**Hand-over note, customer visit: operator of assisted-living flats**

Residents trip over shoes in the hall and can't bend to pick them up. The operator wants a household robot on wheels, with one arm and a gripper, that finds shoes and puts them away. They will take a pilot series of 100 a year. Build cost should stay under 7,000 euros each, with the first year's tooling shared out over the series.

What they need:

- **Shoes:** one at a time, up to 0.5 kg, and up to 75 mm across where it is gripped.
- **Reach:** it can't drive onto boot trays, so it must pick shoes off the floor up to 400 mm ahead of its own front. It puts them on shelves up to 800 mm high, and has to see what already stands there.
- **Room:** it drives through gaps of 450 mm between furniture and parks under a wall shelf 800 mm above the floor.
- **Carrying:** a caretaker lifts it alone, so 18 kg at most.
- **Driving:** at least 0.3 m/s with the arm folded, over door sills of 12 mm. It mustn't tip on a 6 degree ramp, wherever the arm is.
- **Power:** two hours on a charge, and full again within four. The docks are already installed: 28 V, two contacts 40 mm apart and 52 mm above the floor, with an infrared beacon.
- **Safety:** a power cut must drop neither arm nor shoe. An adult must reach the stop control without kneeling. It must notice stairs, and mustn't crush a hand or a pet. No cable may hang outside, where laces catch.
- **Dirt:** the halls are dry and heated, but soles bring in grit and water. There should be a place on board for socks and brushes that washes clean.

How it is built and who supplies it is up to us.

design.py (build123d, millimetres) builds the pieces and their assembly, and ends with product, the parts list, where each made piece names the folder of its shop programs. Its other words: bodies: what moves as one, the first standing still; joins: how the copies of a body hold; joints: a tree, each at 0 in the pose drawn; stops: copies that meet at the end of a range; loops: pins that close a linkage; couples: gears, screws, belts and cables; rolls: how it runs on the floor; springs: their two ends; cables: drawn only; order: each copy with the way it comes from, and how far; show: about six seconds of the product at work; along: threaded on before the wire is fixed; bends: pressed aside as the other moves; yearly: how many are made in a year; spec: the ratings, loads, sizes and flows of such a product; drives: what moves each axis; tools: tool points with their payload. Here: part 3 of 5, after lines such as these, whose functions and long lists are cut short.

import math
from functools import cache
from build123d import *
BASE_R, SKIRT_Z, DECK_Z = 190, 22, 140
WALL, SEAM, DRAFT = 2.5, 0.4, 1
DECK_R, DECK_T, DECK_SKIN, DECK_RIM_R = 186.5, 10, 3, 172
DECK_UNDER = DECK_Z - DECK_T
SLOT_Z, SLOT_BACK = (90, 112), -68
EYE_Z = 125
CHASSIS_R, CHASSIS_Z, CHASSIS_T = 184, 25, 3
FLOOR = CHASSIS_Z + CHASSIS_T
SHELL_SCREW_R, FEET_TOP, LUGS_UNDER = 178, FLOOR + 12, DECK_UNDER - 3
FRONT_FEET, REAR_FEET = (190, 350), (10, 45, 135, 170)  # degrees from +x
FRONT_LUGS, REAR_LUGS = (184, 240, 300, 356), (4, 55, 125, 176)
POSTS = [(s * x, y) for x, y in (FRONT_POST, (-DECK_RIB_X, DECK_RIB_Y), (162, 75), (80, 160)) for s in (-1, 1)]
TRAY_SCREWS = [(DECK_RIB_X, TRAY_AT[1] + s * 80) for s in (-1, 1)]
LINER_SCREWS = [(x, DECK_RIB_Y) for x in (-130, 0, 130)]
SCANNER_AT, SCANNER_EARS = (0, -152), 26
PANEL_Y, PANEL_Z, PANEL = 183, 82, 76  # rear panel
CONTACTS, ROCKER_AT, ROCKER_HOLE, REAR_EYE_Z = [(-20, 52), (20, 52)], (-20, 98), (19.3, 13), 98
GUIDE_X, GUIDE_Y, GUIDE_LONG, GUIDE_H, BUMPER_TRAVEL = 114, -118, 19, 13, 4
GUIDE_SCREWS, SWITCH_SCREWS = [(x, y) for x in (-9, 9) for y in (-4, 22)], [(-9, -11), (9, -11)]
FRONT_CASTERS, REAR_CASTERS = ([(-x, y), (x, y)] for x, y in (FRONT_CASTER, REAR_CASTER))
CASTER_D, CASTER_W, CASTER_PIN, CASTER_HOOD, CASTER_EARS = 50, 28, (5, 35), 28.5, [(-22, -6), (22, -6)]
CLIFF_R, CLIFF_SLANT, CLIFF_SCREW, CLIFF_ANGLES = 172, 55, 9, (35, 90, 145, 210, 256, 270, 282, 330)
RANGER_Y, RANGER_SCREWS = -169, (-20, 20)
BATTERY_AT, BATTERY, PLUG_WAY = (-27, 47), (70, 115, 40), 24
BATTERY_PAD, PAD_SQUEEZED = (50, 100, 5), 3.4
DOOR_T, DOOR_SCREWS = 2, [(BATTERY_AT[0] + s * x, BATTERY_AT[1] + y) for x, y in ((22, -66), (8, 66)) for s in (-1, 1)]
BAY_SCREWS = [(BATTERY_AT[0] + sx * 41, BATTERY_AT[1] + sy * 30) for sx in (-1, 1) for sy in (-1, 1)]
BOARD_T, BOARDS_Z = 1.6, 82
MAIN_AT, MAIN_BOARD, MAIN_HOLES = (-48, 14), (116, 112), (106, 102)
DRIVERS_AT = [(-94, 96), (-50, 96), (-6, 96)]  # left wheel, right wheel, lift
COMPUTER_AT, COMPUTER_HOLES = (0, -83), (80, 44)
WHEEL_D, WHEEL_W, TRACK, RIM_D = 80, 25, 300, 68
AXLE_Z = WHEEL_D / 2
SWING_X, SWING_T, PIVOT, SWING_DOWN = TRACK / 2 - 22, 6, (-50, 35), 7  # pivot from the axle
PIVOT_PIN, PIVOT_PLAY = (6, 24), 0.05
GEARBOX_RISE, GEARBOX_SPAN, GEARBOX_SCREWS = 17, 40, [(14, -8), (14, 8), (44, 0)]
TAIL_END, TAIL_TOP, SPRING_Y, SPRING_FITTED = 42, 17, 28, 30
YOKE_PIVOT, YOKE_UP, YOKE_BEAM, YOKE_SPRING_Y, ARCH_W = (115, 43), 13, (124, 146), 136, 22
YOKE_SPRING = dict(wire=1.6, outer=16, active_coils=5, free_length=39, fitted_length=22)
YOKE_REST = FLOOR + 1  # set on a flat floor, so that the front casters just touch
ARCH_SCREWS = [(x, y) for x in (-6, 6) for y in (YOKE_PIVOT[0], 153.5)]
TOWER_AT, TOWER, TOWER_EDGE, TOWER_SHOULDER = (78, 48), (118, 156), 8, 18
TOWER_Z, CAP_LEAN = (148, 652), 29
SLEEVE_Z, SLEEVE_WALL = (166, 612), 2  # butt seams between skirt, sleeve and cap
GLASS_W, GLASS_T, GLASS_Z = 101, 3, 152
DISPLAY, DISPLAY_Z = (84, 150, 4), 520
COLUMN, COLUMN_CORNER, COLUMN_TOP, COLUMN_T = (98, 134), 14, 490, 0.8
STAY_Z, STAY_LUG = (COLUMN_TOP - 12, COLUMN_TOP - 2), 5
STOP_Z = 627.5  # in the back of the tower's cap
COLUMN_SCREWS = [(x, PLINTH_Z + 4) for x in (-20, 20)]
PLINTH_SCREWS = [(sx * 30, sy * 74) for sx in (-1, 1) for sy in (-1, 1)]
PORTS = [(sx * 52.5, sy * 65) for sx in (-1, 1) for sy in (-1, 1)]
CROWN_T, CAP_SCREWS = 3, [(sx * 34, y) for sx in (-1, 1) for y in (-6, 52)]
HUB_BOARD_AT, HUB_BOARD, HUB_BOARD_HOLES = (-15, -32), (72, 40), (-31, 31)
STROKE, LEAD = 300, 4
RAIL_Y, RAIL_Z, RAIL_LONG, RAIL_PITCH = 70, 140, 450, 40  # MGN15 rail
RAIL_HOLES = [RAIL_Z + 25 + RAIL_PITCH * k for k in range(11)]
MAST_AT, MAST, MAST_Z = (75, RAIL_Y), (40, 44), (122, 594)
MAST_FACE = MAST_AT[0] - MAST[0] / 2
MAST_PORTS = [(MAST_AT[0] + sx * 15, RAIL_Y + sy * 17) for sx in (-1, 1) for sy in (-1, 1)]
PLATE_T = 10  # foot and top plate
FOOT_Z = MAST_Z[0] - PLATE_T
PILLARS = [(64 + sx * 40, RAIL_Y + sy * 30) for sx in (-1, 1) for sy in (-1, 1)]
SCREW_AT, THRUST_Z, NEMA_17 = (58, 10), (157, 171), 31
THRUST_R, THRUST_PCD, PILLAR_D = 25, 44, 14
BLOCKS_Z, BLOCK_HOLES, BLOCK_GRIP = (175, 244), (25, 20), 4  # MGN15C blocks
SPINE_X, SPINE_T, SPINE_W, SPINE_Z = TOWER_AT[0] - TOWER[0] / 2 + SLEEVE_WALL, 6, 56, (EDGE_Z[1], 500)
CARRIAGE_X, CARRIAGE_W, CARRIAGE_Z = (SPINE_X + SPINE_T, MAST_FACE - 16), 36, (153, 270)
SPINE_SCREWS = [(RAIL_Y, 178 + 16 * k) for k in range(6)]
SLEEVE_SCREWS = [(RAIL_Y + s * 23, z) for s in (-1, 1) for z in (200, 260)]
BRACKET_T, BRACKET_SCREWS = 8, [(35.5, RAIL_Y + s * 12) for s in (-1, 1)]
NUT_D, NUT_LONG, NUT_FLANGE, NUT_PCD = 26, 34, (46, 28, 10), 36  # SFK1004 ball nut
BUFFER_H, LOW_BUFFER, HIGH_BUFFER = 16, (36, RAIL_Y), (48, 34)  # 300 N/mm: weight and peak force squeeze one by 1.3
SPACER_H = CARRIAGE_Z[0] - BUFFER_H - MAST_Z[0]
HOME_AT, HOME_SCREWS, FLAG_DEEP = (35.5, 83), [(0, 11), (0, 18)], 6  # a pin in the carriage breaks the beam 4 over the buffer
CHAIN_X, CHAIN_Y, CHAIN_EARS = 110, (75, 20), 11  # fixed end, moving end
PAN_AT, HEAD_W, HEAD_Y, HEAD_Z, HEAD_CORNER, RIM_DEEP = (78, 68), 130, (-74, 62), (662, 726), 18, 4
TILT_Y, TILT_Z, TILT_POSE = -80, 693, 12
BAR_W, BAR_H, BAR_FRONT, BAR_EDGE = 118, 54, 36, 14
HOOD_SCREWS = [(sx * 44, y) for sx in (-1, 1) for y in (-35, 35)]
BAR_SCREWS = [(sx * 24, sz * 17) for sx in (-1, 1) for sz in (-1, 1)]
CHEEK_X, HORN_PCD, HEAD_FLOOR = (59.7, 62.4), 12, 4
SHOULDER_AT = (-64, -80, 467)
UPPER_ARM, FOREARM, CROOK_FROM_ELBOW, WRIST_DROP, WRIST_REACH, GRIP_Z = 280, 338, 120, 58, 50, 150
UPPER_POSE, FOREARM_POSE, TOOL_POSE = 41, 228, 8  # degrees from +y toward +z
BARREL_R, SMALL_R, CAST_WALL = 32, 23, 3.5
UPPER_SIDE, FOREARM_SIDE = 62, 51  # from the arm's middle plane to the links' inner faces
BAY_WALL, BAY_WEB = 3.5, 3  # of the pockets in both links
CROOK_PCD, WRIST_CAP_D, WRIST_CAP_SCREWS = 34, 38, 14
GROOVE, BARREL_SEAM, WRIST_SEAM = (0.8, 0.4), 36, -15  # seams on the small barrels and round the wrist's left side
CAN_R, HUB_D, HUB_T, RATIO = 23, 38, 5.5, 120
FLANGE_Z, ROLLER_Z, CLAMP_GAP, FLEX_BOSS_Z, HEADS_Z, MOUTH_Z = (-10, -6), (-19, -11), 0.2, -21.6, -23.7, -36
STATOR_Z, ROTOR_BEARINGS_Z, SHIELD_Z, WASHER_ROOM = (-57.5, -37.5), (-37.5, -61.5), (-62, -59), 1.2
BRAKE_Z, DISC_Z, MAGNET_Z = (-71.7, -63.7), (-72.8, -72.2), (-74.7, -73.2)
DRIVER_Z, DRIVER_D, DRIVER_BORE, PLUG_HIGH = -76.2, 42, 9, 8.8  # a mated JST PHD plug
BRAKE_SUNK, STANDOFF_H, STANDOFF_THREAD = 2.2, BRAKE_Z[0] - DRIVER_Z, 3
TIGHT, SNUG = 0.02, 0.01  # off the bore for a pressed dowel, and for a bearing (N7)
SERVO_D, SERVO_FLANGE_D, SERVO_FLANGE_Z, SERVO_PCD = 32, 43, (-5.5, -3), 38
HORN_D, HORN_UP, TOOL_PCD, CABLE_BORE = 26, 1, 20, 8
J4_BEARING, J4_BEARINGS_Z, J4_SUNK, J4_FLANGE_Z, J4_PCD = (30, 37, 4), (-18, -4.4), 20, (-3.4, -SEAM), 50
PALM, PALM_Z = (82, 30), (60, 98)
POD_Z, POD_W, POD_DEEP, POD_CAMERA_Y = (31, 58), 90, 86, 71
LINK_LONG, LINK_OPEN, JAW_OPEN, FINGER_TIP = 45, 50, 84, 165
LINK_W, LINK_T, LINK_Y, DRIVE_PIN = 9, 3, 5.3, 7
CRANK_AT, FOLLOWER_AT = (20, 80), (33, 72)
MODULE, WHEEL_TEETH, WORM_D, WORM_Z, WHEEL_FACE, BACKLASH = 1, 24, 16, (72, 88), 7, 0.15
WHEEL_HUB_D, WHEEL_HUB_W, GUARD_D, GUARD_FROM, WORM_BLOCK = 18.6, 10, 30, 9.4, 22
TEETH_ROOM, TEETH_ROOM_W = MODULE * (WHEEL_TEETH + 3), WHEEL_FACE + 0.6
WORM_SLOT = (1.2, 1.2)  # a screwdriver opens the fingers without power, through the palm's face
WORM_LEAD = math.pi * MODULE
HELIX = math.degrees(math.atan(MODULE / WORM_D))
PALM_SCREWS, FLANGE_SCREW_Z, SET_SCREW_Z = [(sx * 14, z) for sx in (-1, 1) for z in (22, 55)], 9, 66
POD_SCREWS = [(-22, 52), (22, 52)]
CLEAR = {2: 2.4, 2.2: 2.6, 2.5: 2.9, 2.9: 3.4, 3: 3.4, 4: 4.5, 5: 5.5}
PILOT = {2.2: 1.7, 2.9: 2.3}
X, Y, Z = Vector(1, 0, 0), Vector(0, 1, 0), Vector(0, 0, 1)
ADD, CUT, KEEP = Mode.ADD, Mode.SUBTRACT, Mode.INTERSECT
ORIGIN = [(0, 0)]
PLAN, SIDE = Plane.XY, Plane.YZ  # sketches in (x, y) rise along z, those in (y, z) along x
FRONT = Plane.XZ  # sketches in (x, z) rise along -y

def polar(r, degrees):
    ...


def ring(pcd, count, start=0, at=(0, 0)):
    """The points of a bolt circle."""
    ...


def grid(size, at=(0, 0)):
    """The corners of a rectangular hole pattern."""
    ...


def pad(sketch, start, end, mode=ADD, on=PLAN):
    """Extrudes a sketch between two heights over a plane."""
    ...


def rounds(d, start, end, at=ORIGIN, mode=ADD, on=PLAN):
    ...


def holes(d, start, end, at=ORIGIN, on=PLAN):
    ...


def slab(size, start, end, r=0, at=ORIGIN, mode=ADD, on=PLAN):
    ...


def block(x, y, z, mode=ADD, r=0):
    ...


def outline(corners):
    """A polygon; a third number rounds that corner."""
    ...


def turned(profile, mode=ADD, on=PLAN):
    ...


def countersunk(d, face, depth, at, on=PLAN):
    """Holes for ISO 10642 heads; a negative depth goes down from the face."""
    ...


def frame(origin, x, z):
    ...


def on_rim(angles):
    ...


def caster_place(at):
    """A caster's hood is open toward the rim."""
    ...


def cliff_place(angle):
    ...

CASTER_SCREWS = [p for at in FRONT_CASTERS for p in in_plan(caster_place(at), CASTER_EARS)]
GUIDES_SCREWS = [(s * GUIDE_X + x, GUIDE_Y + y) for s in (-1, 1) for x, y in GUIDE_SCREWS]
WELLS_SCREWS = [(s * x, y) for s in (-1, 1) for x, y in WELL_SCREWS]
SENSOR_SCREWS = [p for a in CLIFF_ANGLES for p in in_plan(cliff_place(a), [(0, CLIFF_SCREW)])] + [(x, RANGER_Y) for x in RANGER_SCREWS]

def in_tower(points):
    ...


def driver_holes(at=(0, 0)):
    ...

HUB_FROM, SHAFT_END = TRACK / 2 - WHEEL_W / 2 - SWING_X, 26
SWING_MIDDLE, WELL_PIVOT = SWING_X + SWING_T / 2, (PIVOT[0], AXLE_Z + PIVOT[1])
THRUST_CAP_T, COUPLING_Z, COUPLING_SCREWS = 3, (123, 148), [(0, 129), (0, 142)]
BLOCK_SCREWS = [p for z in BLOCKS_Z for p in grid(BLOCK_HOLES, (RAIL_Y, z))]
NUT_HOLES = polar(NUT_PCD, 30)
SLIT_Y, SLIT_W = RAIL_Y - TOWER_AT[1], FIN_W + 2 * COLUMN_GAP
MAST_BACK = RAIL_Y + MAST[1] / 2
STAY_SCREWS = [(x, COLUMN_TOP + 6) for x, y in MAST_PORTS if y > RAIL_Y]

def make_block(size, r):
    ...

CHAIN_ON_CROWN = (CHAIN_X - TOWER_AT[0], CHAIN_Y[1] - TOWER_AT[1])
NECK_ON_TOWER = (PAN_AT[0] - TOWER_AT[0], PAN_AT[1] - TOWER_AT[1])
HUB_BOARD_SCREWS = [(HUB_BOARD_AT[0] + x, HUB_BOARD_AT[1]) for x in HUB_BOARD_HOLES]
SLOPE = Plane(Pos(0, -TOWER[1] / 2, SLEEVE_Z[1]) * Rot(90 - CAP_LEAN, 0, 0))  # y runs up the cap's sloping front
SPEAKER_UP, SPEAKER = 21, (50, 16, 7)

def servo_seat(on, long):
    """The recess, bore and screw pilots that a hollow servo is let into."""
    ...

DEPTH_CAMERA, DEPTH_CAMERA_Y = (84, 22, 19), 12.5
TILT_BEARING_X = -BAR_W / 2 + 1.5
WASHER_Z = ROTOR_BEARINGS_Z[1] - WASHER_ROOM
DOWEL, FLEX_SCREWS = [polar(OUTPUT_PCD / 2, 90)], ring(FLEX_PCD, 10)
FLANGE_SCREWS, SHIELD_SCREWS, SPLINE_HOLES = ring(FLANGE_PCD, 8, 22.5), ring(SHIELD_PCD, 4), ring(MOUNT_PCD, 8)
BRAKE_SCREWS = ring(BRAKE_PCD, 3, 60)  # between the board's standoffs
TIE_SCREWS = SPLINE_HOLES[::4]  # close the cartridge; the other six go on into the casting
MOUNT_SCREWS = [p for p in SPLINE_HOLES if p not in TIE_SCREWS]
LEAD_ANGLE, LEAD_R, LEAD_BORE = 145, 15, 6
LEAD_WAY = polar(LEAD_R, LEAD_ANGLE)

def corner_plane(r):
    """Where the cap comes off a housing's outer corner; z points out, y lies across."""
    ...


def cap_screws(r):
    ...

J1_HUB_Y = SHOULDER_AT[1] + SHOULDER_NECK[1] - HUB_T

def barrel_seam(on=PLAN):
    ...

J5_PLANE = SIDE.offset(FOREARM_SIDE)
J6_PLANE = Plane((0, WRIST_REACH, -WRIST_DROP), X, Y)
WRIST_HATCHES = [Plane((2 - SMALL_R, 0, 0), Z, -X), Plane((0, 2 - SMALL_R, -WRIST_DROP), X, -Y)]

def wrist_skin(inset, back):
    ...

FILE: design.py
def make_wrist():
    """Holds the J5 servo above and the J6 servo below."""
    screws = ring(2 * WRIST_CAP_SCREWS, 2)
    with BuildPart() as seam:
        slab((100, 200), WRIST_SEAM, WRIST_SEAM + GROOVE[0], on=SIDE)
        add(wrist_skin(GROOVE[1], SEAM), mode=CUT)
        holes(2 * SMALL_R + 1, SMALL_R - WRIST_REACH, 0, on=J6_PLANE)
    with BuildPart() as wrist:
        add(wrist_skin(0, SEAM))
        add(seam.part, mode=CUT)
        barrel_seam(SIDE)
        add(wrist_skin(WALL, 14), mode=CUT)
        servo_seat(J5_PLANE, 20)
        servo_seat(J6_PLANE, 20)
        for hatch in WRIST_HATCHES:
            rounds(2 * SMALL_R - 3.5, -5, 0, on=hatch)
            holes(WRIST_CAP_D + 0.6, 0, 5, on=hatch)
            holes(22, -6, 0, on=hatch)
            holes(PILOT[2.2], -6, 0, screws, hatch)
    return wrist.part


def make_wrist_cap():
    screws = ring(2 * WRIST_CAP_SCREWS, 2)
    with BuildPart() as cap:
        rounds(WRIST_CAP_D, 0, 3.5)
        fillet(cap.edges().sort_by(Axis.Z)[-1], 2)
        holes(20, 0, 1.5)
        holes(CLEAR[2.2], 0, 4, screws)
        holes(4.8, 1.5, 4, screws)
    return cap.part


def make_servo_case(long):
    with BuildPart() as case:
        rounds(SERVO_D, -long, SERVO_FLANGE_Z[1])
        rounds(SERVO_FLANGE_D, *SERVO_FLANGE_Z)
        holes(HORN_D + 0.08, -10, 0)
        holes(CABLE_BORE, -long, 0)
        holes(CLEAR[2.2], *SERVO_FLANGE_Z, ring(SERVO_PCD, 6, 30))
    return case.part


def make_servo_output():
    with BuildPart() as horn:
        turned([(CABLE_BORE / 2, -9.95), (HORN_D / 2, -9.95), (HORN_D / 2, HORN_UP, 0.3), (CABLE_BORE / 2, HORN_UP, 0.5)])
        holes(3, HORN_UP - 7, HORN_UP, ring(TOOL_PCD, 4, 45))
    return horn.part


# ================================================================ gripper
TOOL_PROFILE = [(5, HORN_UP), (HORN_D / 2 + 0.05, HORN_UP), (HORN_D / 2 + 0.05, 0, 0.3), (20, 0, 0.5), (20, 13, 0.5), (14, 13, 0.5), (14, 6), (5, 6, 0.5)]
RADIALS = [Plane((0, 0, FLANGE_SCREW_Z), Z, (*polar(1, a), 0)) for a in (60, 120, 240, 300)]
GRIP_MOTOR_Z, NOSE_Z = (24, 62), 90
WORM_ROOT, WORM_TIP = WORM_D / 2 - 1.25 * MODULE, WORM_D / 2 + MODULE
WORM_PROFILE = [(0, 62.5), (4.5, 62.5, 0.3), (4.5, WORM_Z[0]), (WORM_TIP, WORM_Z[0], 1), (WORM_TIP, WORM_Z[1], 1), (3, WORM_Z[1]),
                (3, NOSE_Z), (2, NOSE_Z), (2, NOSE_Z + 5, 0.3), (0, NOSE_Z + 5)]
LINK_SWING = Vector(polar(LINK_LONG, 90 - LINK_OPEN))
KNUCKLES = [tuple(Vector(p) + LINK_SWING)[:2] for p in (CRANK_AT, FOLLOWER_AT)]
GRIP_RANGE = LINK_OPEN - math.degrees(math.asin((LINK_SWING.X - JAW_OPEN / 2) / LINK_LONG))
FINGER_PAD, PIVOT_BORE = (24, 44, 3), 3.05  # 40 Shore A; reamed after sintering
PALM_PIVOTS, PIVOT_DEEP, PALM_GAP = [(s * x, z) for s in (-1, 1) for x, z in (CRANK_AT, FOLLOWER_AT)], 12.3, LINK_Y + LINK_T + 0.3


def make_tool_flange():
    with BuildPart() as flange:
        turned(TOOL_PROFILE)
        holes(CLEAR[3], 0, 6, ring(TOOL_PCD, 4, 45))
        for radial in RADIALS:
            holes(3, 13, 21, on=radial)
    return flange.part


def pod_outline(inset):
    half, deep = POD_W / 2 - inset, POD_DEEP - inset
    side = [(14 - inset, 16 + inset * 4), (18 - inset, 36), (half, 62, 9), (half, deep, 9 - inset)]
    return outline(side + [(-x, *rest) for x, *rest in reversed(side)])


@cache
def palm():
    """Both halves of the gripper's body as one."""
    (wide, thick), (start, end) = PALM, PALM_Z
    with BuildPart() as body:
        pad(outline([(-18, start - 12), (18, start - 12), (wide / 2, start + 2, 8), (wide / 2, end - 14, 8), (22, end, 8),
                     (-22, end, 8), (-wide / 2, end - 14, 8), (-wide / 2, start + 2, 8)]), -thick / 2, thick / 2, on=FRONT)
        fillet([e for e in body.edges() if abs(e.center().Y) > 1], 3)
        revolve(FRONT * outline([(0, SEAM), (SMALL_R, SEAM), (SMALL_R, start, 12), (13, start + 14), (0, start + 14)]), Axis.Z)
        pad(pod_outline(0), *POD_Z)
        pad(pod_outline(2), POD_Z[0] + 2, POD_Z[1], CUT)
        rounds(6, POD_Z[0] + 1, POD_Z[1], POD_SCREWS)
        holes(PILOT[2.2], POD_Z[1] - 7, POD_Z[1], POD_SCREWS)
        holes(40.1, 0, 50)
        for x, z in PALM_SCREWS:
            block((x - math.copysign(4, x), x + math.copysign(6.5, x)), (-6, 9), (z - 4, z + 4))
        holes(16.2, 45, GRIP_MOTOR_Z[1] + 0.1)
        slab((16.2, 16.2), GRIP_MOTOR_Z[1] - 8.1, GRIP_MOTOR_Z[1] + 0.1, mode=CUT)
        holes(11, start, start + 6)
        for s in (-1, 1):  # a block round the worm stays between the links' slots; its pockets key the guards by their flats
            wheel = [(s * CRANK_AT[0], CRANK_AT[1])]
            block((s * WORM_BLOCK / 2, s * 50), (-PALM_GAP, PALM_GAP), (start + 4, end), CUT)
            with BuildPart(mode=CUT):
                rounds(GUARD_D + 0.2, -WHEEL_HUB_W / 2, WHEEL_HUB_W / 2, wheel, on=FRONT)
                slab((2 * GUARD_FROM - 0.2, thick), start, end, mode=CUT)
            holes(WHEEL_HUB_D + 1, -LINK_Y, LINK_Y, wheel, FRONT)
            holes(TEETH_ROOM, -TEETH_ROOM_W / 2, TEETH_ROOM_W / 2, wheel, FRONT)
        holes(2 * WORM_TIP + 1, start + 4, WORM_Z[1] + 0.5)
        holes(13.1, NOSE_Z - 0.1, NOSE_Z + 5.1)  # seat of the 624 bearing, which takes the worm's thrust
        holes(9, NOSE_Z - 3, NOSE_Z + 6)
        holes(4.5, NOSE_Z, end)
        holes(PIVOT_BORE, -PIVOT_DEEP, PIVOT_DEEP, PALM_PIVOTS, FRONT)
        holes(8, -30, -15, [(0, 42)], FRONT)  # cable way to the camera
        holes(PILOT[2.2], -9, 0, PALM_SCREWS, FRONT)
        holes(CLEAR[2.2], 0, 30, PALM_SCREWS, FRONT)
        holes(4.8, 3, 30, PALM_SCREWS, FRONT)
        for radial in RADIALS:
            countersunk(3, SMALL_R - 0.3, -5, ORIGIN, radial)
            holes(6.72, SMALL_R - 0.3, SMALL_R + 1, on=radial)
    return body.part


def make_palm_cover():
    with BuildPart() as half:
        add(palm())
        split(bisect_by=FRONT, keep=Keep.TOP)
    return half.part


def make_palm():
    with BuildPart() as half:
        add(palm())
        split(bisect_by=FRONT, keep=Keep.BOTTOM)
    return half.part


def make_pod_window():
    with BuildPart() as window:
        pad(pod_outline(0), 0, 2)
        block((-50, 50), (0, SMALL_R + 0.5), (0, 2), CUT)
        holes(CLEAR[2.2], 0, 2, POD_SCREWS)
    return window.part


def make_grip_motor():
    with BuildPart() as motor:
        rounds(16, *GRIP_MOTOR_Z)
        slab((16, 16), GRIP_MOTOR_Z[1] - 8, GRIP_MOTOR_Z[1], 1)
        holes(3.06, GRIP_MOTOR_Z[1] - 8, GRIP_MOTOR_Z[1])
    return motor.part


def make_grip_shaft():
    face = GRIP_MOTOR_Z[1]
    with BuildPart() as shaft:
        rounds(2.98, face - 7.9, face + 8)
        block((1, 2), (-2, 2), (face + 1, face + 8), CUT)
    return shaft.part


def make_worm():
    """Single start, right hand; a groove's middle lies on +x at the height of the wheels."""
    flank = math.tan(math.radians(20))
    half = [(r, WORM_LEAD / 4 + (r - WORM_D / 2) * flank) for r in (WORM_ROOT, WORM_TIP + 0.3)]
    section = FRONT * outline([*half, *[(r, -z) for r, z in reversed(half)]])
    groove = sweep(section, Helix(WORM_LEAD, WORM_LEAD, WORM_D / 2), is_frenet=True)
    with BuildPart() as worm:
        turned(WORM_PROFILE, on=PLAN.rotated((0, 0, 90)))
        for k in range(-4, 4):
            add(Pos(0, 0, CRANK_AT[1] + k * WORM_LEAD) * groove, mode=CUT)
        holes(3, 60, GRIP_MOTOR_Z[1] + 9)
        holes(2.8, 60, GRIP_MOTOR_Z[1] + 10)
        holes(3, 0, 6, [(0, SET_SCREW_Z)], SIDE)
        slab((6, WORM_SLOT[0]), NOSE_Z + 5 - WORM_SLOT[1], NOSE_Z + 5, mode=CUT)
    return worm.part


def gear_outline():
    """Involute teeth in the plane of turning, one of them on +x."""
    pitch_r = MODULE * WHEEL_TEETH / 2 / math.cos(math.radians(HELIX))
    base, root, tip = pitch_r * math.cos(math.radians(20)), pitch_r - 1.25 * MODULE, pitch_r + MODULE

    def involute(r):
        a = math.acos(min(base / r, 1))
        return math.degrees(math.tan(a) - a)

    def half(r):
        return 90 / WHEEL_TEETH - math.degrees(BACKLASH / 2 / pitch_r) + involute(pitch_r) - involute(r)

    radii, step = [base + (tip - base) * k / 4 for k in range(5)], 360 / WHEEL_TEETH
    with BuildSketch() as teeth:
        with BuildLine():
            for a in (step * k for k in range(WHEEL_TEETH)):
                for s in (-1, 1):
                    Line(polar(root, a + s * half(base)), polar(base, a + s * half(base)))
                    Spline(*[polar(r, a + s * half(r)) for r in radii])
                Line(polar(tip, a - half(tip)), polar(tip, a + half(tip)))
                Line(polar(root, a + half(base)), polar(root, a + step - half(base)))
        make_face()
    return teeth.face()


def make_worm_wheel():
    twist = math.degrees(WHEEL_FACE * math.tan(math.radians(HELIX)) / (MODULE * WHEEL_TEETH / 2))
    teeth = Pos(0, 0, -WHEEL_FACE / 2) * Rot(0, 0, -twist / 2) * gear_outline()
    with BuildPart() as wheel:
        add(Solid.extrude_linear_with_rotation(teeth, (0, 0, -WHEEL_FACE / 2), (0, 0, WHEEL_FACE), twist))
        rounds(WHEEL_HUB_D, -WHEEL_HUB_W / 2, WHEEL_HUB_W / 2)
        holes(3 - TIGHT, -WHEEL_HUB_W, WHEEL_HUB_W, WHEEL_HOLES)
    return wheel.part


def make_gear_guard(side):
    """Two of these close round a worm wheel's teeth, between its cranks; only the smooth hub looks out."""
    face = side * WHEEL_HUB_W / 2
    with BuildPart() as guard:
        rounds(GUARD_D, 0, face, [CRANK_AT])
        rounds(7, 0, face, [FOLLOWER_AT])
        split(bisect_by=SIDE.offset(GUARD_FROM))
        holes(TEETH_ROOM, 0, side * TEETH_ROOM_W / 2, [CRANK_AT])
        holes(WHEEL_HUB_D + 0.5, 0, face, [CRANK_AT])
        holes(CLEAR[3], 0, face, [FOLLOWER_AT])
        holes(4.4, 0, side * TEETH_ROOM_W / 2, [FOLLOWER_AT])
    return guard.part


# The two wheels meet the worm half a tooth apart, so each uses its own one of two drive holes.
DRIVE_ANGLES = (90 - LINK_OPEN, 270 - LINK_OPEN + 180 / WHEEL_TEETH)
WHEEL_HOLES = ORIGIN + [polar(DRIVE_PIN, a) for a in DRIVE_ANGLES]
LINK_HOLES = [(0, 0), (LINK_LONG, 0)]

def make_link(at):
    with BuildPart() as link:
        with BuildSketch():
            with Locations((LINK_LONG / 2, 0)):
                SlotCenterToCenter(LINK_LONG, LINK_W)
        extrude(amount=LINK_T)
        holes(3 - TIGHT, 0, LINK_T, at)
    return link.part


def make_finger_crank():
    return make_link(LINK_HOLES + [(DRIVE_PIN, 0)])


def make_finger_link():
    return make_link(LINK_HOLES)


def make_finger():
    (ix, iz), (ox, oz) = KNUCKLES
    face, root, half = JAW_OPEN / 2 + FINGER_PAD[2], iz + 8, FINGER_PAD[0] / 2
    with BuildPart() as finger:
        pad(outline([(face, iz - 2, 3), (ox + 2, oz - 8, 4), (ox + 7, oz + 2, 5), (ox, root + 1), (face, root + 1)]), -5, 5, on=FRONT)
        pad(outline([(face, root), (ox + 1, root, 2), (face + 12, root + 22, 20), (face + 6, FINGER_TIP, 4), (face, FINGER_TIP)]), -half, half, on=FRONT)
        for s in (-1, 1):
            pad(outline([(face + 3, root + 3, 1), (ox - 4, root + 3, 1), (face + 8.5, root + 22, 1), (face + 3, root + 22, 1)]), s * 2, s * half, CUT, FRONT)
        holes(PIVOT_BORE, -6, 6, KNUCKLES, FRONT)
    return finger.part


def make_finger_pad():
    return make_block(FINGER_PAD, 2)


# ================================================================ putting it together
PLACES, BODIES = {}, {"base": []}
JOINS, JOINTS, COUPLES, DRIVES, STOPS, SPRINGS, LOOPS, BENDS = ([] for _ in range(8))
SCREW_NAMES = {"ISO4762": "Cap screw", "ISO7380": "Button screw", "ISO10642": "Sunk screw", "ISO4026": "Set screw", "TAPPING": "Tapping screw"}
HOME = Location()
# Screws in metal are set with a medium thread locker


def numbers(vector):
    return [round(v, 4) for v in Vector(vector)]


class Bench:
    """A group that is built aside: it notes each copy's place, body and step."""

    def __init__(self, name, body, at=HOME, reach=150):
        self.name, self.body, self.at, self.reach, self.steps = name, body, at, reach, []

    def point(self, *xyz):
        return numbers((self.at * Pos(*xyz)).position)

    def way(self, direction):
        return numbers((self.at * Pos(Vector(direction))).position - self.at.position)

    def step(self, copies, way, travel=None):
        self.steps.append({"put": copies, "from": self.way(way), "travel": travel or self.reach})
        return copies if len(copies) > 1 else copies[0]

    def copy(self, piece, place=HOME, body=None):
        PLACES.setdefault(piece, []).append(self.at * place)
        name = f"{piece}-{len(PLACES[piece])}"
        BODIES.setdefault(body or self.body, []).append(name)
        return name

    def put(self, piece, places=HOME, way=Z, body=None, travel=None):
        return self.step([self.copy(piece, p, body) for p in (places if isinstance(places, list) else [places])], way, travel)

    def unit(self, parts, place=HOME, way=Z):
        """The parts of a bought unit, {piece: body}, in one step."""
        return self.step([self.copy(piece, place, body) for piece, body in parts.items()], way)

    def screws(self, size, height, at, up=1, on=PLAN, body=None):
        standard, sizes = size.split()
        places = [on.location * Pos(x, y, height) * Rot(0 if up > 0 else 180, 0, 0) for x, y in at]
        return self.put(f"{SCREW_NAMES[standard]} {sizes}", places, on.z_dir * up, body, float(sizes.split("x")[1]) + 12)

    def take(self, group, way=Z, travel=None):
        self.steps.append({"group": group.name, "steps": group.steps})
        self.step(["@" + group.name], way, travel)

    def detour(self, *moves):
        """The last step comes in by several moves, listed from its place outward."""
        self.steps[-1] = {"put": self.steps[-1]["put"], "path": [self.way(move) for move in moves]}

    def hinge(self, name, on, moves, at=(0, 0, 0), axis=Z, limits=None, **more):
        JOINTS.append({"name": name, "type": "hinge", "on": on, "moves": moves, "at": self.point(*at), "axis": self.way(axis), **more})
        if limits:
            JOINTS[-1]["range"] = list(limits)

    def slide(self, name, moves, at, axis, stroke):
        JOINTS.append({"name": name, "type": "slide", "on": self.body, "moves": moves, "at": self.point(*at), "axis": self.way(axis), "range": [0, stroke]})


def join(kind, *pairs):
    JOINS.extend([a, b, kind] for a, b in pairs)


def drive(joint, by, rated, peak, speed, brake=False):
    DRIVES.append({"joint": joint, "by": list(by), "rated": rated, "peak": peak, "speed": speed, "brake": brake})


def spots(points, z=0):
    return [Pos(x, y, z) for x, y in points]


OVER = Rot(180, 0, 0)
UNFOLDED = {"J2": 120, "J3": -150}  # the parked arm opens before its other joints are free
UPPER_WAY, FORE_WAY = Vector(0, *polar(1, UPPER_POSE)), Vector(0, *polar(1, FOREARM_POSE))
J2_AT = Vector(SHOULDER_AT)
J3_AT = J2_AT + UPPER_WAY * UPPER_ARM
CROOK_AT, J5_AT = J3_AT + FORE_WAY * CROOK_FROM_ELBOW, J3_AT + FORE_WAY * FOREARM
ROOT = frame((J2_AT.X, J1_HUB_Y, J2_AT.Z), X, -Y)
SHOULDER, ELBOW, CROOK = frame(J2_AT, Y, -X), frame(J3_AT, FORE_WAY, -X), frame(CROOK_AT, -FORE_WAY, X)
UPPER, FORE = frame(J2_AT - X * UPPER_SIDE, UPPER_WAY, -X), frame(CROOK_AT + X * FOREARM_SIDE, FORE_WAY, X)
WRIST = Pos(J5_AT) * Rot(TOOL_POSE, 0, 0)
HAND = WRIST * J6_PLANE.location
HEAD = Pos(*PAN_AT)
CAMERA = HEAD * Pos(0, TILT_Y, TILT_Z) * Rot(TILT_POSE, 0, 0)
COUPLER = (16, 6, 5)  # joins two lengths of the wrist camera's cable
COUPLERS = {"tower": frame((44.5, 68, SLEEVE_Z[1] + CROWN_T), Y, Z), "upper arm": UPPER * Pos(90, 0, BAY_WEB), "forearm": FORE * Pos(70, 0, BAY_WEB)}


def cartridge(joint, at, link, case, output, turns):
    """One strain-wave joint. Its hub lies on the seat link; turns is the way that the hub turns in its case as the joint rises."""
    rotor, clocked = f"{joint} rotor", at.inverse() * link * Pos(0, 0, HUB_T)
    b, m = Bench(f"{joint} cartridge", case, at, 110), Bench(f"{joint} motor", case, at, 70)
    gear = b.put("Gear housing")
    outer, inner = b.unit({"Output bearing outer": case, "Output bearing inner": output})
    flange = b.put("Joint flange")
    b.screws("ISO10642 M2.5x10", FLANGE_Z[1], FLANGE_SCREWS)
    seal = b.put("Lip seal")
    hub = b.put("Joint hub", clocked, body=output)
    dowel = b.put("Dowel 3x10", clocked * Pos(*DOWEL[0], -5), body=output)
    b.put("Bearing shim", way=-Z, body=output)  # picked 0.02 over the measured gap, so that the flexspline squeezes the inner ring
    cup = b.put("Flexspline", clocked, -Z, output)
    for every_other in (FLEX_SCREWS[::2], FLEX_SCREWS[1::2]):
        b.screws("ISO4762 M2.5x8", FLEX_BOSS_Z, every_other, -1, Plane(clocked), output)
    tube = b.put("Cable tube", way=-Z, body=output)
    liner = b.put("Tube liner", body=output)
    b.put("Circular spline", way=-Z)
    housing = m.put("Motor housing")
    front = m.unit({"Sealed bearing outer": case, "Sealed bearing inner": rotor}, Pos(0, 0, ROTOR_BEARINGS_Z[0]), -Z)
    stator = m.put("Joint stator", way=-Z)
    shaft = m.put("Rotor shaft", way=-Z, body=rotor)
    magnets = m.put("Joint rotor", way=-Z, body=rotor)
    rear = m.unit({"Rotor bearing outer": case, "Rotor bearing inner": rotor}, Pos(0, 0, ROTOR_BEARINGS_Z[1]), -Z)
    wave = m.put("Wave generator", body=rotor)
    m.put("Wave washer", Pos(0, 0, WASHER_Z), -Z)
    e = Bench(f"{joint} end shield", case, at, 20)
    fit_bush(e, e.put("End shield"), LEAD_BORE, Plane((*LEAD_WAY, SHIELD_Z[1] + 1)))
    m.take(e, -Z)
    m.screws("ISO4762 M2x8", SHIELD_Z[0], SHIELD_SCREWS, -1)
    _, brake_hub = m.unit({"Joint brake": case, "Brake hub": rotor}, way=-Z)  # pressed while the shaft's front end stands on the anvil
    m.screws("ISO4762 M2x10", BRAKE_Z[0] + BRAKE_SUNK, BRAKE_SCREWS, -1)
    inner_seal = m.put("Inner seal", body=rotor)  # goes onto the tube over a fitting cone
    b.take(m, -Z)
    b.screws("ISO4762 M3x12", HEADS_Z, TIE_SCREWS)
    disc = b.put("Motor encoder ring", way=-Z, body=rotor)
    output_ring = b.put("Output encoder ring", way=-Z, body=output)
    b.put("Standoff", [place * OVER for place in spots(driver_holes(), BRAKE_Z[0])], -Z)
    driver = Pos(0, 0, DRIVER_Z) * OVER
    board = b.put("Driver board", driver, -Z)
    b.screws("ISO4762 M2x4", DRIVER_Z - BOARD_T, driver_holes(), -1)
    fit_anchor(b, "Board anchor", board, Plane(driver * Rot(0, 0, 180)).offset(BOARD_T))
    # The seals' rubber jackets are drawn squeezed to their seats
    join("press", (outer, gear), (inner, hub), (seal, flange), (dowel, hub), (tube, hub))
    join("press", (front[0], housing), (front[1], shaft), (rear[1], shaft), (wave, shaft), (inner_seal, shaft), (brake_hub, shaft))
    join("glue", (stator, housing), (magnets, shaft), (disc, brake_hub), (output_ring, tube), (liner, tube))
    b.hinge(rotor, case, rotor)
    COUPLES.append({"follows": rotor, "drive": joint, "ratio": -RATIO * turns, "between": [wave, cup], "unit": True})
    drive(joint, (stator, magnets), 16, 28, 60 if joint == "J2" else 90, brake=True)  # 0.2 N m x 120 x 0.7; the gear is rated 16
    return b


def fit_cartridge(bench, group, on):
    bench.take(group, on.z_dir)
    bench.screws("ISO4762 M3x20", HEADS_Z, MOUNT_SCREWS, on=on, body=group.body)


def fit_bush(bench, wall, d, on, body=None):
    join("press", (bench.put(f"Cable bush {d}", on.location, on.z_dir, body, 8), wall))


def fit_anchor(bench, piece, wall, on, body=None):
    anchor = bench.put(piece, on.location, on.z_dir, body, 8)
    tie = bench.copy("Cable tie", on.location, body)
    bench.steps.append({"put": [tie], "in_place": "tied"})
    join("glue", (anchor, wall))
    join("tie", (tie, anchor))


def fit_inserts(bench, wall, d, on, at):
    inserts = bench.put(f"Insert M{d}", [on.location * p for p in spots(at)], on.z_dir)
    join("press", *[(insert, wall) for insert in inserts])  # knurled and set in hot


def fit_coupler(bench, wall, at, way):
    join("glue", (bench.put("Coax coupler", at, way), wall))  # self-adhesive


def fit_servo(bench, kind, on, case, output, turn=0):
    parts = bench.step([bench.copy(f"{kind} servo", on.location, case), bench.copy(f"{kind} servo output", on.location * Rot(0, 0, turn), output)], on.z_dir)
    bench.screws("TAPPING 2.2x9.5", SERVO_FLANGE_Z[1], ring(SERVO_PCD, 6, 30), on=on, body=case)
    return parts


def wheel_module(s):
    side = "right" if s > 0 else "left"
    swing, wheel = f"{side} swing", f"{side} wheel"
    b = Bench(f"{side} wheel module", swing)
    face = Plane((s * SWING_X, 0, AXLE_Z), (0, *polar(1, 180 - GEARBOX_RISE)), X * s)
    middle = s * SWING_MIDDLE
    arm = b.put("Swing arm", frame((middle - SWING_T / 2, 0, AXLE_Z), Y, X))
    motor = b.unit({"Wheel gearmotor": swing, "Wheel shaft": wheel}, face.location, -X * s)
    b.screws("ISO7380 M3x12", SWING_T, GEARBOX_SCREWS, on=face)
    rim = b.put("Wheel", face.location, X * s, wheel)
    tyre = b.put("Tyre", face.offset(HUB_FROM).location, X * s, wheel)
    b.screws("ISO7380 M3x12", SHAFT_END + 4, ORIGIN, on=face, body=wheel)
    foot = AXLE_Z + TAIL_TOP
    spring = b.put("Wheel spring", Pos(middle, SPRING_Y, foot), body="base")
    well = b.put(f"Wheel well {side}", body="base")
    pivot = (middle, *WELL_PIVOT)
    pin = b.put("Pivot pin", frame(Vector(pivot) - X * PIVOT_PIN[1] / 2, Y, X), X * s)
    join("press", (pin, arm))
    join("glue", (tyre, rim))
    b.hinge(swing, "base", swing, pivot, X, (-SWING_DOWN, 0), lifted=True)
    b.hinge(wheel, swing, wheel, (s * TRACK / 2, 0, AXLE_Z), X)
    drive(wheel, motor, 0.8, 2, 570)
    SPRINGS.append({"copy": spring, "from": [swing, [middle, SPRING_Y, foot]], "to": ["base", [middle, SPRING_Y, foot + SPRING_FITTED]]})
    STOPS.extend([{"joint": swing, "at": 0, "between": [arm, well]}, {"joint": swing, "at": -SWING_DOWN, "between": [arm, "Chassis-1"]}])
    return b


def fit_caster(bench, hood, k, at):
    wheel, place, axle = f"caster wheel {k}", caster_place(at), Vector(0, 0, CASTER_D / 2)
    bench.put("Caster wheel", place * frame(axle, -Z, X), -Z, wheel)
    join("press", (bench.put("Caster pin", place * frame(axle - X * CASTER_PIN[1] / 2, Y, X), X * math.copysign(1, at[0])), hood))
    bench.hinge(wheel, bench.body, wheel, (*at, axle.Z), X)


def front_caster(k, at):
    b = Bench(f"caster {k}", "base", reach=70)
    fit_caster(b, b.put("Caster mount", caster_place(at)), k, at)
    return b


def rear_casters():
    b, pivot = Bench("rear casters", "yoke", reach=90), Vector(0, *YOKE_PIVOT)
    foot = Vector(0, YOKE_SPRING_Y, pivot.Z)
    yoke = b.put("Caster yoke")
    for k, at in enumerate(REAR_CASTERS, 3):
        fit_caster(b, yoke, k, at)
    spring = b.put("Yoke spring", Pos(foot), body="base")
    arch = b.put("Yoke arch", body="base")
    join("press", (b.put("Caster pin", frame(pivot - X * CASTER_PIN[1] / 2, Y, X), X), yoke))
    b.hinge("yoke", "base", "yoke", pivot, X, (0, YOKE_UP), lifted=True)
    SPRINGS.append({"copy": spring, "from": ["yoke", numbers(foot)], "to": ["base", numbers(foot + Z * YOKE_SPRING["fitted_length"])]})
    STOPS.extend([{"joint": "yoke", "at": 0, "between": [yoke, "Set screw M5x6-1"]}, {"joint": "yoke", "at": YOKE_UP, "between": [yoke, arch]}])
    return b


def mast():
    b, axis = Bench("mast", "base", reach=120), Pos(*SCREW_AT)
    b.put("Mast foot")
    flats, face = Rot(0, 0, -45), axis * Pos(0, 0, FOOT_Z)
    motor = b.step([b.copy("Lift motor", face), b.copy("Lift motor shaft", face * flats, "lift screw")], -Z)
    b.screws("ISO4762 M3x10", FOOT_Z + 5.5, grid((NEMA_17, NEMA_17), SCREW_AT))
    b.put("Buffer spacer", Pos(*LOW_BUFFER, MAST_Z[0]))
    low = b.put("Buffer", Pos(*LOW_BUFFER, MAST_Z[0] + SPACER_H))
    b.put("Coupling", axis * flats, body="lift screw")
    s, seat = Bench("spindle", "base", axis, 70), CARRIAGE_Z[1] + BRACKET_T
    screw, nut = s.step([s.copy("Ball screw", flats, "lift screw"), s.copy("Ball nut", Pos(0, 0, seat), "tower")], Z)
    bracket = s.put("Nut bracket", axis.inverse(), -Z, "tower", 160)
    s.screws("ISO7380 M4x16", seat + NUT_FLANGE[2], grid(NUT_HOLES), body="tower")
    s.put("Thrust cap", Pos(0, 0, THRUST_Z[1]), -Z)
    rings = {"Screw bearing outer": "base", "Screw bearing inner": "lift screw"}
    for z in (THRUST_Z[0] + 7, THRUST_Z[0]):  # clamped by the lock nut and the cap
        s.unit(rings, Pos(0, 0, z), -Z)
    s.put("Lock nut", Pos(0, 0, THRUST_Z[0] - 4), -Z, "lift screw")
    s.put("Thrust housing", way=-Z)
    b.take(s)
    for spot, outward in zip(ring(THRUST_PCD, 4, 0, SCREW_AT), ring(200, 4)):
        b.screws("ISO4762 M3x60", THRUST_Z[1] + THRUST_CAP_T, [spot])
        b.detour((0, 0, 65), outward)
    for flat, spot in zip((2, 2.5), COUPLING_SCREWS):
        b.screws("ISO4026 M3x6", flat + 6, [spot], on=Plane(axis * flats * SIDE.location), body="lift screw")
    g = Bench("guide", "base", reach=80)
    g.put("Mast")
    g.put("Rail", way=-X)
    g.screws("ISO4762 M3x10", MAST_FACE - 5.5, [(RAIL_Y, z) for z in RAIL_HOLES], -1, SIDE)
    for z in BLOCKS_Z:
        g.put("Rail block", Pos(MAST_FACE, RAIL_Y, z), body="tower", travel=460)
    c = Bench("carriage", "tower", reach=30)
    carriage = c.put("Carriage")
    join("press", (c.put("Dowel 3x24", Pos(*HOME_AT, CARRIAGE_Z[0] + FLAG_DEEP) * OVER, -Z), carriage))
    g.take(c, -X)
    g.screws("ISO4762 M3x8", CARRIAGE_X[1] - BLOCK_GRIP, BLOCK_SCREWS, -1, SIDE, "tower")
    b.take(g, Y)
    b.screws("ISO4762 M5x20", FOOT_Z, MAST_PORTS, -1)
    home = Pos(*HOME_AT, MAST_Z[0])
    b.put("Home sensor", home, -X)
    b.screws("ISO7380 M3x8", 2.5, HOME_SCREWS, on=Plane(home))
    b.screws("ISO4762 M4x16", seat, BRACKET_SCREWS, body="tower")
    b.put("Column stay", travel=140)
    b.screws("ISO7380 M3x8", -MAST_BACK - STAY_LUG, STAY_SCREWS, -1, FRONT)
    t = Bench("top plate", "base", reach=50)
    t.put("Top plate")
    high = t.put("Buffer", Pos(*HIGH_BUFFER, MAST_Z[1]) * OVER, -Z)
    t.put("Chain end", Pos(CHAIN_X, CHAIN_Y[0], MAST_Z[1]), -Z)
    t.screws("ISO7380 M3x8", MAST_Z[1] - 3, ring(2 * CHAIN_EARS, 2, 90, (CHAIN_X, CHAIN_Y[0])), -1)
    b.take(t)
    b.screws("ISO4762 M5x20", MAST_Z[1] + PLATE_T, MAST_PORTS)
    floating, _ = b.unit(rings, axis * Pos(0, 0, MAST_Z[1] + 2))
    join("press", (floating, "Top plate-1"))  # the screw's upper end slides in it
    b.slide("lift", "tower", (MAST_FACE - 5, RAIL_Y, sum(BLOCKS_Z) / 2), Z, STROKE)
    b.hinge("lift screw", "base", "lift screw", (*SCREW_AT, THRUST_Z[0]))
    COUPLES.append({"follows": "lift screw", "drive": "lift", "ratio": -360 / LEAD, "between": [screw, nut], "unit": True})
    STOPS.extend([{"joint": "lift", "at": 0, "between": ["Carriage-1", low]}, {"joint": "lift", "at": STROKE, "between": [bracket, high]}])
    drive("lift", motor, 150, 300, 80, brake=True)
    return b


def base_top():
    b = Bench("base top", "base")
    b.put("Deck")
    c = Bench("column", "base", Pos(*TOWER_AT), 20)
    fit_inserts(c, c.put("Plinth"), 3, PLAN.offset(DECK_Z - DECK_SKIN), PLINTH_SCREWS)
    cover = c.put("Column cover")
    for out, turn in ((0.6, 0), (0, 180)):
        join("glue", (c.put("Slit brush", Pos(-COLUMN[0] / 2 - out, SLIT_Y, DECK_Z) * Rot(0, 0, turn), -X), cover))  # self-adhesive
    for side in (-1, 1):
        c.screws("TAPPING 2.2x6.5", side * (COLUMN[1] / 2 - COLUMN_T), COLUMN_SCREWS, -side, FRONT)
    b.take(c, -Z, 380)
    b.screws("ISO10642 M3x8", DECK_Z, in_tower(PLINTH_SCREWS))
    shell = b.put("Front shell", way=-Z)
    b.screws("TAPPING 2.9x9.5", LUGS_UNDER, on_rim(FRONT_LUGS), -1)
    join("glue", (b.put("Dock eye", frame((0, 0, EYE_Z), X, -Y), -Y), shell))
    s = Bench("scanner", "base", reach=70)
    s.put("Slot liner")
    s.put("Laser scanner", Pos(*SCANNER_AT, SLOT_Z[0]), -Z)
    s.screws("TAPPING 2.9x9.5", SLOT_Z[0] - 10, ring(2 * SCANNER_EARS, 2, at=SCANNER_AT), -1)
    b.take(s, -Z)
    b.screws("TAPPING 2.9x9.5", DECK_UNDER - 3, LINER_SCREWS, -1)
    return b


def rear_shell():
    """Comes off by itself; with the battery out, the bay and its boards then leave rearward."""
    r = Bench("rear shell", "base", reach=200)
    rear = r.put("Rear shell")
    r.put("Charging contact", [frame((x, PANEL_Y, z), X, Y) for x, z in CONTACTS], Y)
    r.put("Nut M4", [frame((x, PANEL_Y - WALL, z), X, -Y) for x, z in CONTACTS], -Y)
    join("snap", (r.put("Power switch", frame((ROCKER_AT[0], PANEL_Y, ROCKER_AT[1]), X, Y), Y), rear))
    join("glue", (r.put("Dock eye", frame((0, PANEL_Y + 1 - BASE_R, REAR_EYE_Z), X, Y), Y), rear))
    return r


def build_base(b):
    b.put("Chassis")
    for k, at in enumerate(FRONT_CASTERS, 1):
        b.take(front_caster(k, at), -Z)
    b.screws("TAPPING 2.9x9.5", FLOOR, CASTER_SCREWS)
    b.take(rear_casters())
    b.detour(Z * 0.5, Y * 12, Z * 60)
    for s in (-1, 1):
        b.take(wheel_module(s))
    b.put("Cliff sensor", [cliff_place(a) for a in CLIFF_ANGLES])
    b.put("Obstacle sensor", Pos(0, RANGER_Y, FLOOR))
    b.put("Vision computer", Pos(*COMPUTER_AT, FLOOR))
    b.screws("ISO7380 M3x8", CHASSIS_Z, SENSOR_SCREWS + grid(COMPUTER_HOLES, COMPUTER_AT), -1)
    bumper = b.put("Bumper", body="bumper")
    for s in (-1, 1):
        at, height = Pos(s * GUIDE_X, GUIDE_Y, FLOOR), FLOOR + 4.3
        spring = b.put("Bumper spring", frame((s * GUIDE_X, GUIDE_Y + 4, height), X, Y))
        guide = b.put("Bumper guide", at)
        b.put("Bumper switch", at)
        b.screws("TAPPING 2.2x9.5", GUIDE_H + 2, SWITCH_SCREWS, on=Plane(at))
        SPRINGS.append({"copy": spring, "from": ["bumper", [s * GUIDE_X, GUIDE_Y + 4, height]], "to": ["base", [s * GUIDE_X, GUIDE_Y + 24, height]]})
    b.slide("bumper", "bumper", (0, GUIDE_Y, FLOOR + 5), Y, BUMPER_TRAVEL)
    STOPS.extend({"joint": "bumper", "at": end, "between": [bumper, guide]} for end in (0, BUMPER_TRAVEL))
    b.put("Battery bay")
    b.screws("TAPPING 2.9x13", CHASSIS_Z, WELLS_SCREWS + ARCH_SCREWS + GUIDES_SCREWS + BAY_SCREWS, -1)
    b.screws("ISO4026 M5x6", YOKE_REST - 6, [(0, YOKE_SPRING_Y)], -1)
    b.put("Main board", Pos(*MAIN_AT, BOARDS_Z))
    b.screws("TAPPING 2.9x9.5", BOARDS_Z + BOARD_T, grid(MAIN_HOLES, MAIN_AT))
    b.put("Driver board", spots(DRIVERS_AT, BOARDS_Z))
    b.screws("TAPPING 2.2x9.5", BOARDS_Z + BOARD_T, [p for at in DRIVERS_AT for p in driver_holes(at)])
    b.put("Pillar", spots(PILLARS, FLOOR))
    b.screws("ISO4762 M5x12", CHASSIS_Z, PILLARS, -1)
    b.take(mast())
    b.screws("ISO4762 M5x20", MAST_Z[0], PILLARS)
    b.put("Deck post", spots(POSTS, FLOOR))
    b.screws("ISO7380 M3x8", CHASSIS_Z, POSTS, -1)
    b.take(base_top(), travel=600)
    b.take(rear_shell(), Y, 230)
    b.screws("TAPPING 2.9x13", CHASSIS_Z, on_rim(FRONT_FEET + REAR_FEET), -1)
    b.screws("TAPPING 2.9x9.5", LUGS_UNDER, on_rim(REAR_LUGS), -1)
    b.detour(Z * -LUGS_UNDER)
    b.put("Battery", Pos(*BATTERY_AT, CHASSIS_Z + PAD_SQUEEZED), -Z)
    d = Bench("battery door", "base", reach=20)
    join("glue", (d.put("Battery door"), d.put("Battery pad", Pos(*BATTERY_AT, CHASSIS_Z))))  # self-adhesive
    b.take(d, -Z)
    b.screws("ISO7380 M3x5", CHASSIS_Z - DOOR_T, DOOR_SCREWS, -1)


def fit_tray(b):
    tray = b.put("Tray", Pos(0, 0, DECK_Z))
    b.screws("ISO10642 M3x12", DECK_Z + WALL, TRAY_SCREWS)
    join("rests", (b.put("Tray liner", Pos(0, 0, DECK_Z)), tray))


def build_tower(b):
    at, crown = Pos(*TOWER_AT), SLEEVE_Z[1] + CROWN_T
    edge = b.put("Switching edge", at, body="tower", travel=480)
    b.put("Spine", way=-X, body="tower")
    fin = ["Carriage-1", *b.screws("ISO10642 M4x16", SPINE_X, SPINE_SCREWS, -1, SIDE, "tower")]
    BENDS.extend([f"Slit brush-{k}", part] for k in (1, 2) for part in fin)
    s = Bench("sleeve", "tower", at, 60)
    sleeve = s.put("Sleeve")
    skirt = s.put("Tower skirt", way=-Z)
    join("glue", (edge, skirt))  # self-adhesive
    for out, half in ((X, COLUMN[0] / 2), (-X, COLUMN[0] / 2), (Y, COLUMN[1] / 2), (-Y, COLUMN[1] / 2)):
        along = Z.cross(out)
        felt = s.put("Guide pad", frame(out * half + along * -20 * out.dot(X + Y) + Z * (SLEEVE_Z[0] - 7), along, out), -out, travel=20)
        join("glue", (felt, skirt))
    s.screws("ISO4762 M4x14", SLEEVE_Z[0] - 4, PORTS, -1)
    g = Bench("glass", "tower", at * FRONT.offset(TOWER[1] / 2 - GLASS_T).location, 20)
    glass = g.put("Front glass")
    join("glue", (g.put("Display", Pos(0, DISPLAY_Z, -DISPLAY[2]), -Z), glass), (glass, sleeve))  # adhesive tape that lets go when warm
    b.take(s, travel=480)
    b.screws("ISO10642 M3x8", SPINE_X - SLEEVE_WALL, SLEEVE_SCREWS, -1, SIDE, "tower")
    c = Bench("crown", "tower", at, 50)
    fit_coupler(c, c.put("Crown", Pos(0, 0, SLEEVE_Z[1])), at.inverse() * COUPLERS["tower"], Z)
    c.put("Chain end", Pos(*CHAIN_ON_CROWN, SLEEVE_Z[1]), -Z)
    c.screws("ISO7380 M3x6", SLEEVE_Z[1] - 3, ring(2 * CHAIN_EARS, 2, 90, CHAIN_ON_CROWN), -1)
    c.put("Board spacer", spots(HUB_BOARD_SCREWS, crown))
    c.put("Tower board", Pos(*HUB_BOARD_AT, crown + 5))
    c.screws("ISO7380 M3x10", crown + 5 + BOARD_T, HUB_BOARD_SCREWS)
    b.take(c)
    b.screws("ISO7380 M4x12", crown, in_tower(PORTS), body="tower")
    b.take(g, -Y)
    k = Bench("tower cap", "tower", at, 70)
    cap = k.put("Tower cap")
    middle = SLOPE.location * Pos(0, SPEAKER_UP)
    join("glue", (k.put("Speaker", middle * Pos(0, 0, -4.05 - SPEAKER[2]), -Z), cap),
         (k.put("Speaker panel", SLOPE.offset(-2).location, SLOPE.z_dir), cap), (k.put("Speaker grille", middle * Pos(0, 0, -2), SLOPE.z_dir), cap))
    k.put("Stop key", frame((0, TOWER[1] / 2, STOP_Z), X, Y), Y)
    k.put("Stop key nut", frame((0, TOWER[1] / 2 - SLEEVE_WALL, STOP_Z), X, -Y))
    k.detour(Y * -26, Z * -40)
    servo = fit_servo(k, "Neck", Plane((*NECK_ON_TOWER, TOWER_Z[1] + SEAM)), "tower", "head")
    b.take(k)
    b.screws("ISO7380 M3x6", crown + 3, in_tower(CAP_SCREWS), body="tower")
    b.hinge("head pan", "tower", "head", (*PAN_AT, TOWER_Z[1]), Z, (-90, 90))
    drive("head pan", servo, 0.5, 1.2, 90)


def build_head(b):
    c = Bench("camera", "camera", CAMERA, 70)
    front = c.put("Camera front")
    c.put("Depth camera", FRONT.offset(DEPTH_CAMERA_Y).location, Y)
    servo = c.unit({"Tilt servo": "camera", "Tilt horn": "head"}, way=Y)
    t = Bench("tilt bearing", "head", CAMERA, 20)
    trunnion = t.put("Trunnion", SIDE.offset(-CHEEK_X[0]).location, X)
    _, race = t.unit({"Tilt bearing outer": "camera", "Tilt bearing inner": "head"}, SIDE.offset(TILT_BEARING_X).location, X)
    c.take(t, Y)
    c.put("Camera back", way=Y)
    c.screws("TAPPING 2.2x9.5", -3, BAR_SCREWS, -1, FRONT)
    join("glue", (c.put("Camera pane", FRONT.offset(BAR_FRONT - 1).location, -Y), front))
    join("press", (trunnion, race))  # k5, drawn at its nominal size
    h, axis = Bench("head", "head", HEAD), (TILT_Y, TILT_Z)
    h.put("Head frame")
    h.take(c, -Y)
    h.screws("ISO10642 M2x6", CHEEK_X[1], ring(HORN_PCD, 2, 90 + TILT_POSE, axis), on=SIDE)
    h.screws("ISO10642 M3x8", -CHEEK_X[1], [axis], -1, SIDE)
    hood = h.put("Head hood")
    h.screws("TAPPING 2.9x13", HEAD_Z[0], HOOD_SCREWS, -1)
    b.take(h)
    b.screws("ISO4762 M3x10", TOWER_Z[1] + SEAM + 6, ring(TOOL_PCD, 4, 45, PAN_AT), body="head")
    k = Bench("head key", "head", HEAD * Pos(0, 0, HEAD_Z[1] - 2), 20)
    key = k.put("Head key")
    join("glue", (k.put("Touch sensor", way=-Z), key), (key, hood))  # adhesive tape; the key peels off over the neck's screws
    b.take(k)
    h.hinge("head tilt", "head", "camera", (0, *axis), X, (-20 - TILT_POSE, 60 - TILT_POSE))
    drive("head tilt", reversed(servo), 0.2, 0.5, 60)


def jaw(side, at):
    """A finger on its parallelogram, in the plane of the links."""
    crank, follower, finger = (f"{side} {part}" for part in ("crank", "follower", "finger"))
    b = Bench(f"{side} jaw", crank, at * FRONT.location, 40)
    lean = Rot(0, 0, 90 - LINK_OPEN)
    drive_pin = tuple(Vector(CRANK_AT) + Vector(polar(DRIVE_PIN, DRIVE_ANGLES[0])))[:2]
    below = b.put("Finger crank", Pos(*CRANK_AT, -LINK_Y - LINK_T) * lean)
    pins = [b.put("Dowel 3x24", Pos(*CRANK_AT, -12)), *b.put("Dowel 3x16", spots([drive_pin, KNUCKLES[0]], -8))]
    guard = b.put("Gear guard", body="hand")
    wheel = b.put("Worm wheel", Pos(*CRANK_AT) * Rot(0, 0, 0 if side == "right" else DRIVE_ANGLES[0] - DRIVE_ANGLES[1]))
    lid = b.put("Gear guard lid", body="hand")
    own = FRONT.location.inverse()
    tip = b.put("Finger", own, body=finger)
    grip = b.put("Finger pad", own * SIDE.location * Pos(0, FINGER_TIP - 1 - FINGER_PAD[1] / 2, JAW_OPEN / 2), -X, finger)
    outer = [b.put("Dowel 3x16", Pos(*KNUCKLES[1], -8), body=follower)]
    under = b.put("Finger link", Pos(*FOLLOWER_AT, -LINK_Y - LINK_T) * lean, -Z, follower)
    outer.append(b.put("Dowel 3x24", Pos(*FOLLOWER_AT, -12), body=follower))
    over = b.put("Finger link", Pos(*FOLLOWER_AT, LINK_Y) * lean, body=follower)
    above = b.put("Finger crank", Pos(*CRANK_AT, LINK_Y) * lean)
    join("press", *[(p, plate) for p in pins for plate in (below, above)], *[(p, plate) for p in outer for plate in (under, over)], *[(p, wheel) for p in pins[:2]])
    join("glue", (grip, tip), (lid, guard))
    b.hinge("grip" if side == "right" else crank, "hand", crank, (*CRANK_AT, 0), Z, (0, round(GRIP_RANGE, 1)))
    b.hinge(follower, "hand", follower, (*FOLLOWER_AT, 0))
    b.hinge(finger, crank, finger, (*KNUCKLES[0], 0))
    LOOPS.append({"between": [follower, finger], "at": b.point(*KNUCKLES[1]), "axis": b.way(Z)})
    return b, wheel


def gripper():
    w = Bench("worm drive", "hand", HAND, 100)
    worm = w.put("Worm", body="worm")
    _, race = w.unit({"Worm bearing outer": "hand", "Worm bearing inner": "worm"}, Pos(0, 0, NOSE_Z))
    join("press", (race, worm))  # k5, drawn at its nominal size
    motor = w.unit({"Grip motor": "hand", "Grip motor shaft": "worm"}, way=-Z)
    w.screws("ISO4026 M3x3", 4, [(0, SET_SCREW_Z)], on=SIDE, body="worm")
    w.hinge("worm", "hand", "worm", (0, 0, NOSE_Z))
    (right, right_wheel), (left, left_wheel) = jaw("right", HAND), jaw("left", HAND * Rot(0, 0, 180))
    w.take(right, X)
    w.take(left, -X)
    COUPLES.append({"follows": "worm", "drive": "grip", "ratio": WHEEL_TEETH, "between": [worm, right_wheel]})
    COUPLES.append({"follows": "left crank", "drive": "worm", "ratio": 1 / WHEEL_TEETH, "between": [left_wheel, worm]})
    drive("grip", motor, 1.2, 2.3, 45)
    b = Bench("gripper", "hand", HAND)
    b.put("Palm")
    b.put("Wrist camera", Pos(0, POD_CAMERA_Y, POD_Z[0] + 2))
    join("glue", ("Wrist camera-1", "Palm-1"))  # adhesive tape
    b.put("Pod window", Pos(0, 0, POD_Z[1]))
    b.screws("TAPPING 2.2x6.5", POD_Z[1] + 2, POD_SCREWS)
    b.take(w, -Y)
    b.put("Palm cover", way=-Y)
    b.screws("TAPPING 2.2x9.5", 3, PALM_SCREWS, on=FRONT)
    return b

def fit_cap(bench, piece, at, size, r, body):
    on = Plane(at * corner_plane(r).location)
    bench.put(piece, at, on.z_dir, body)
    bench.screws(size, 1.5, cap_screws(r), on=on, body=body)


def forearm_bearing(on):
    b, rings = Bench("forearm bearing", "forearm", on.location, 40), {"Forearm bearing outer": "forearm", "Forearm bearing inner": "elbow"}
    journal = b.put("Forearm journal", body="elbow")
    first = b.unit(rings, Pos(0, 0, J4_BEARINGS_Z[0]))
    housing = b.put("Forearm bearing housing")  # pressed while the first bearing's outer ring stands on the anvil
    second = b.unit(rings, Pos(0, 0, J4_BEARINGS_Z[1]))  # pressed by both rings at once
    for outer, inner in (first, second):
        join("press", (outer, housing), (inner, journal))
    return b
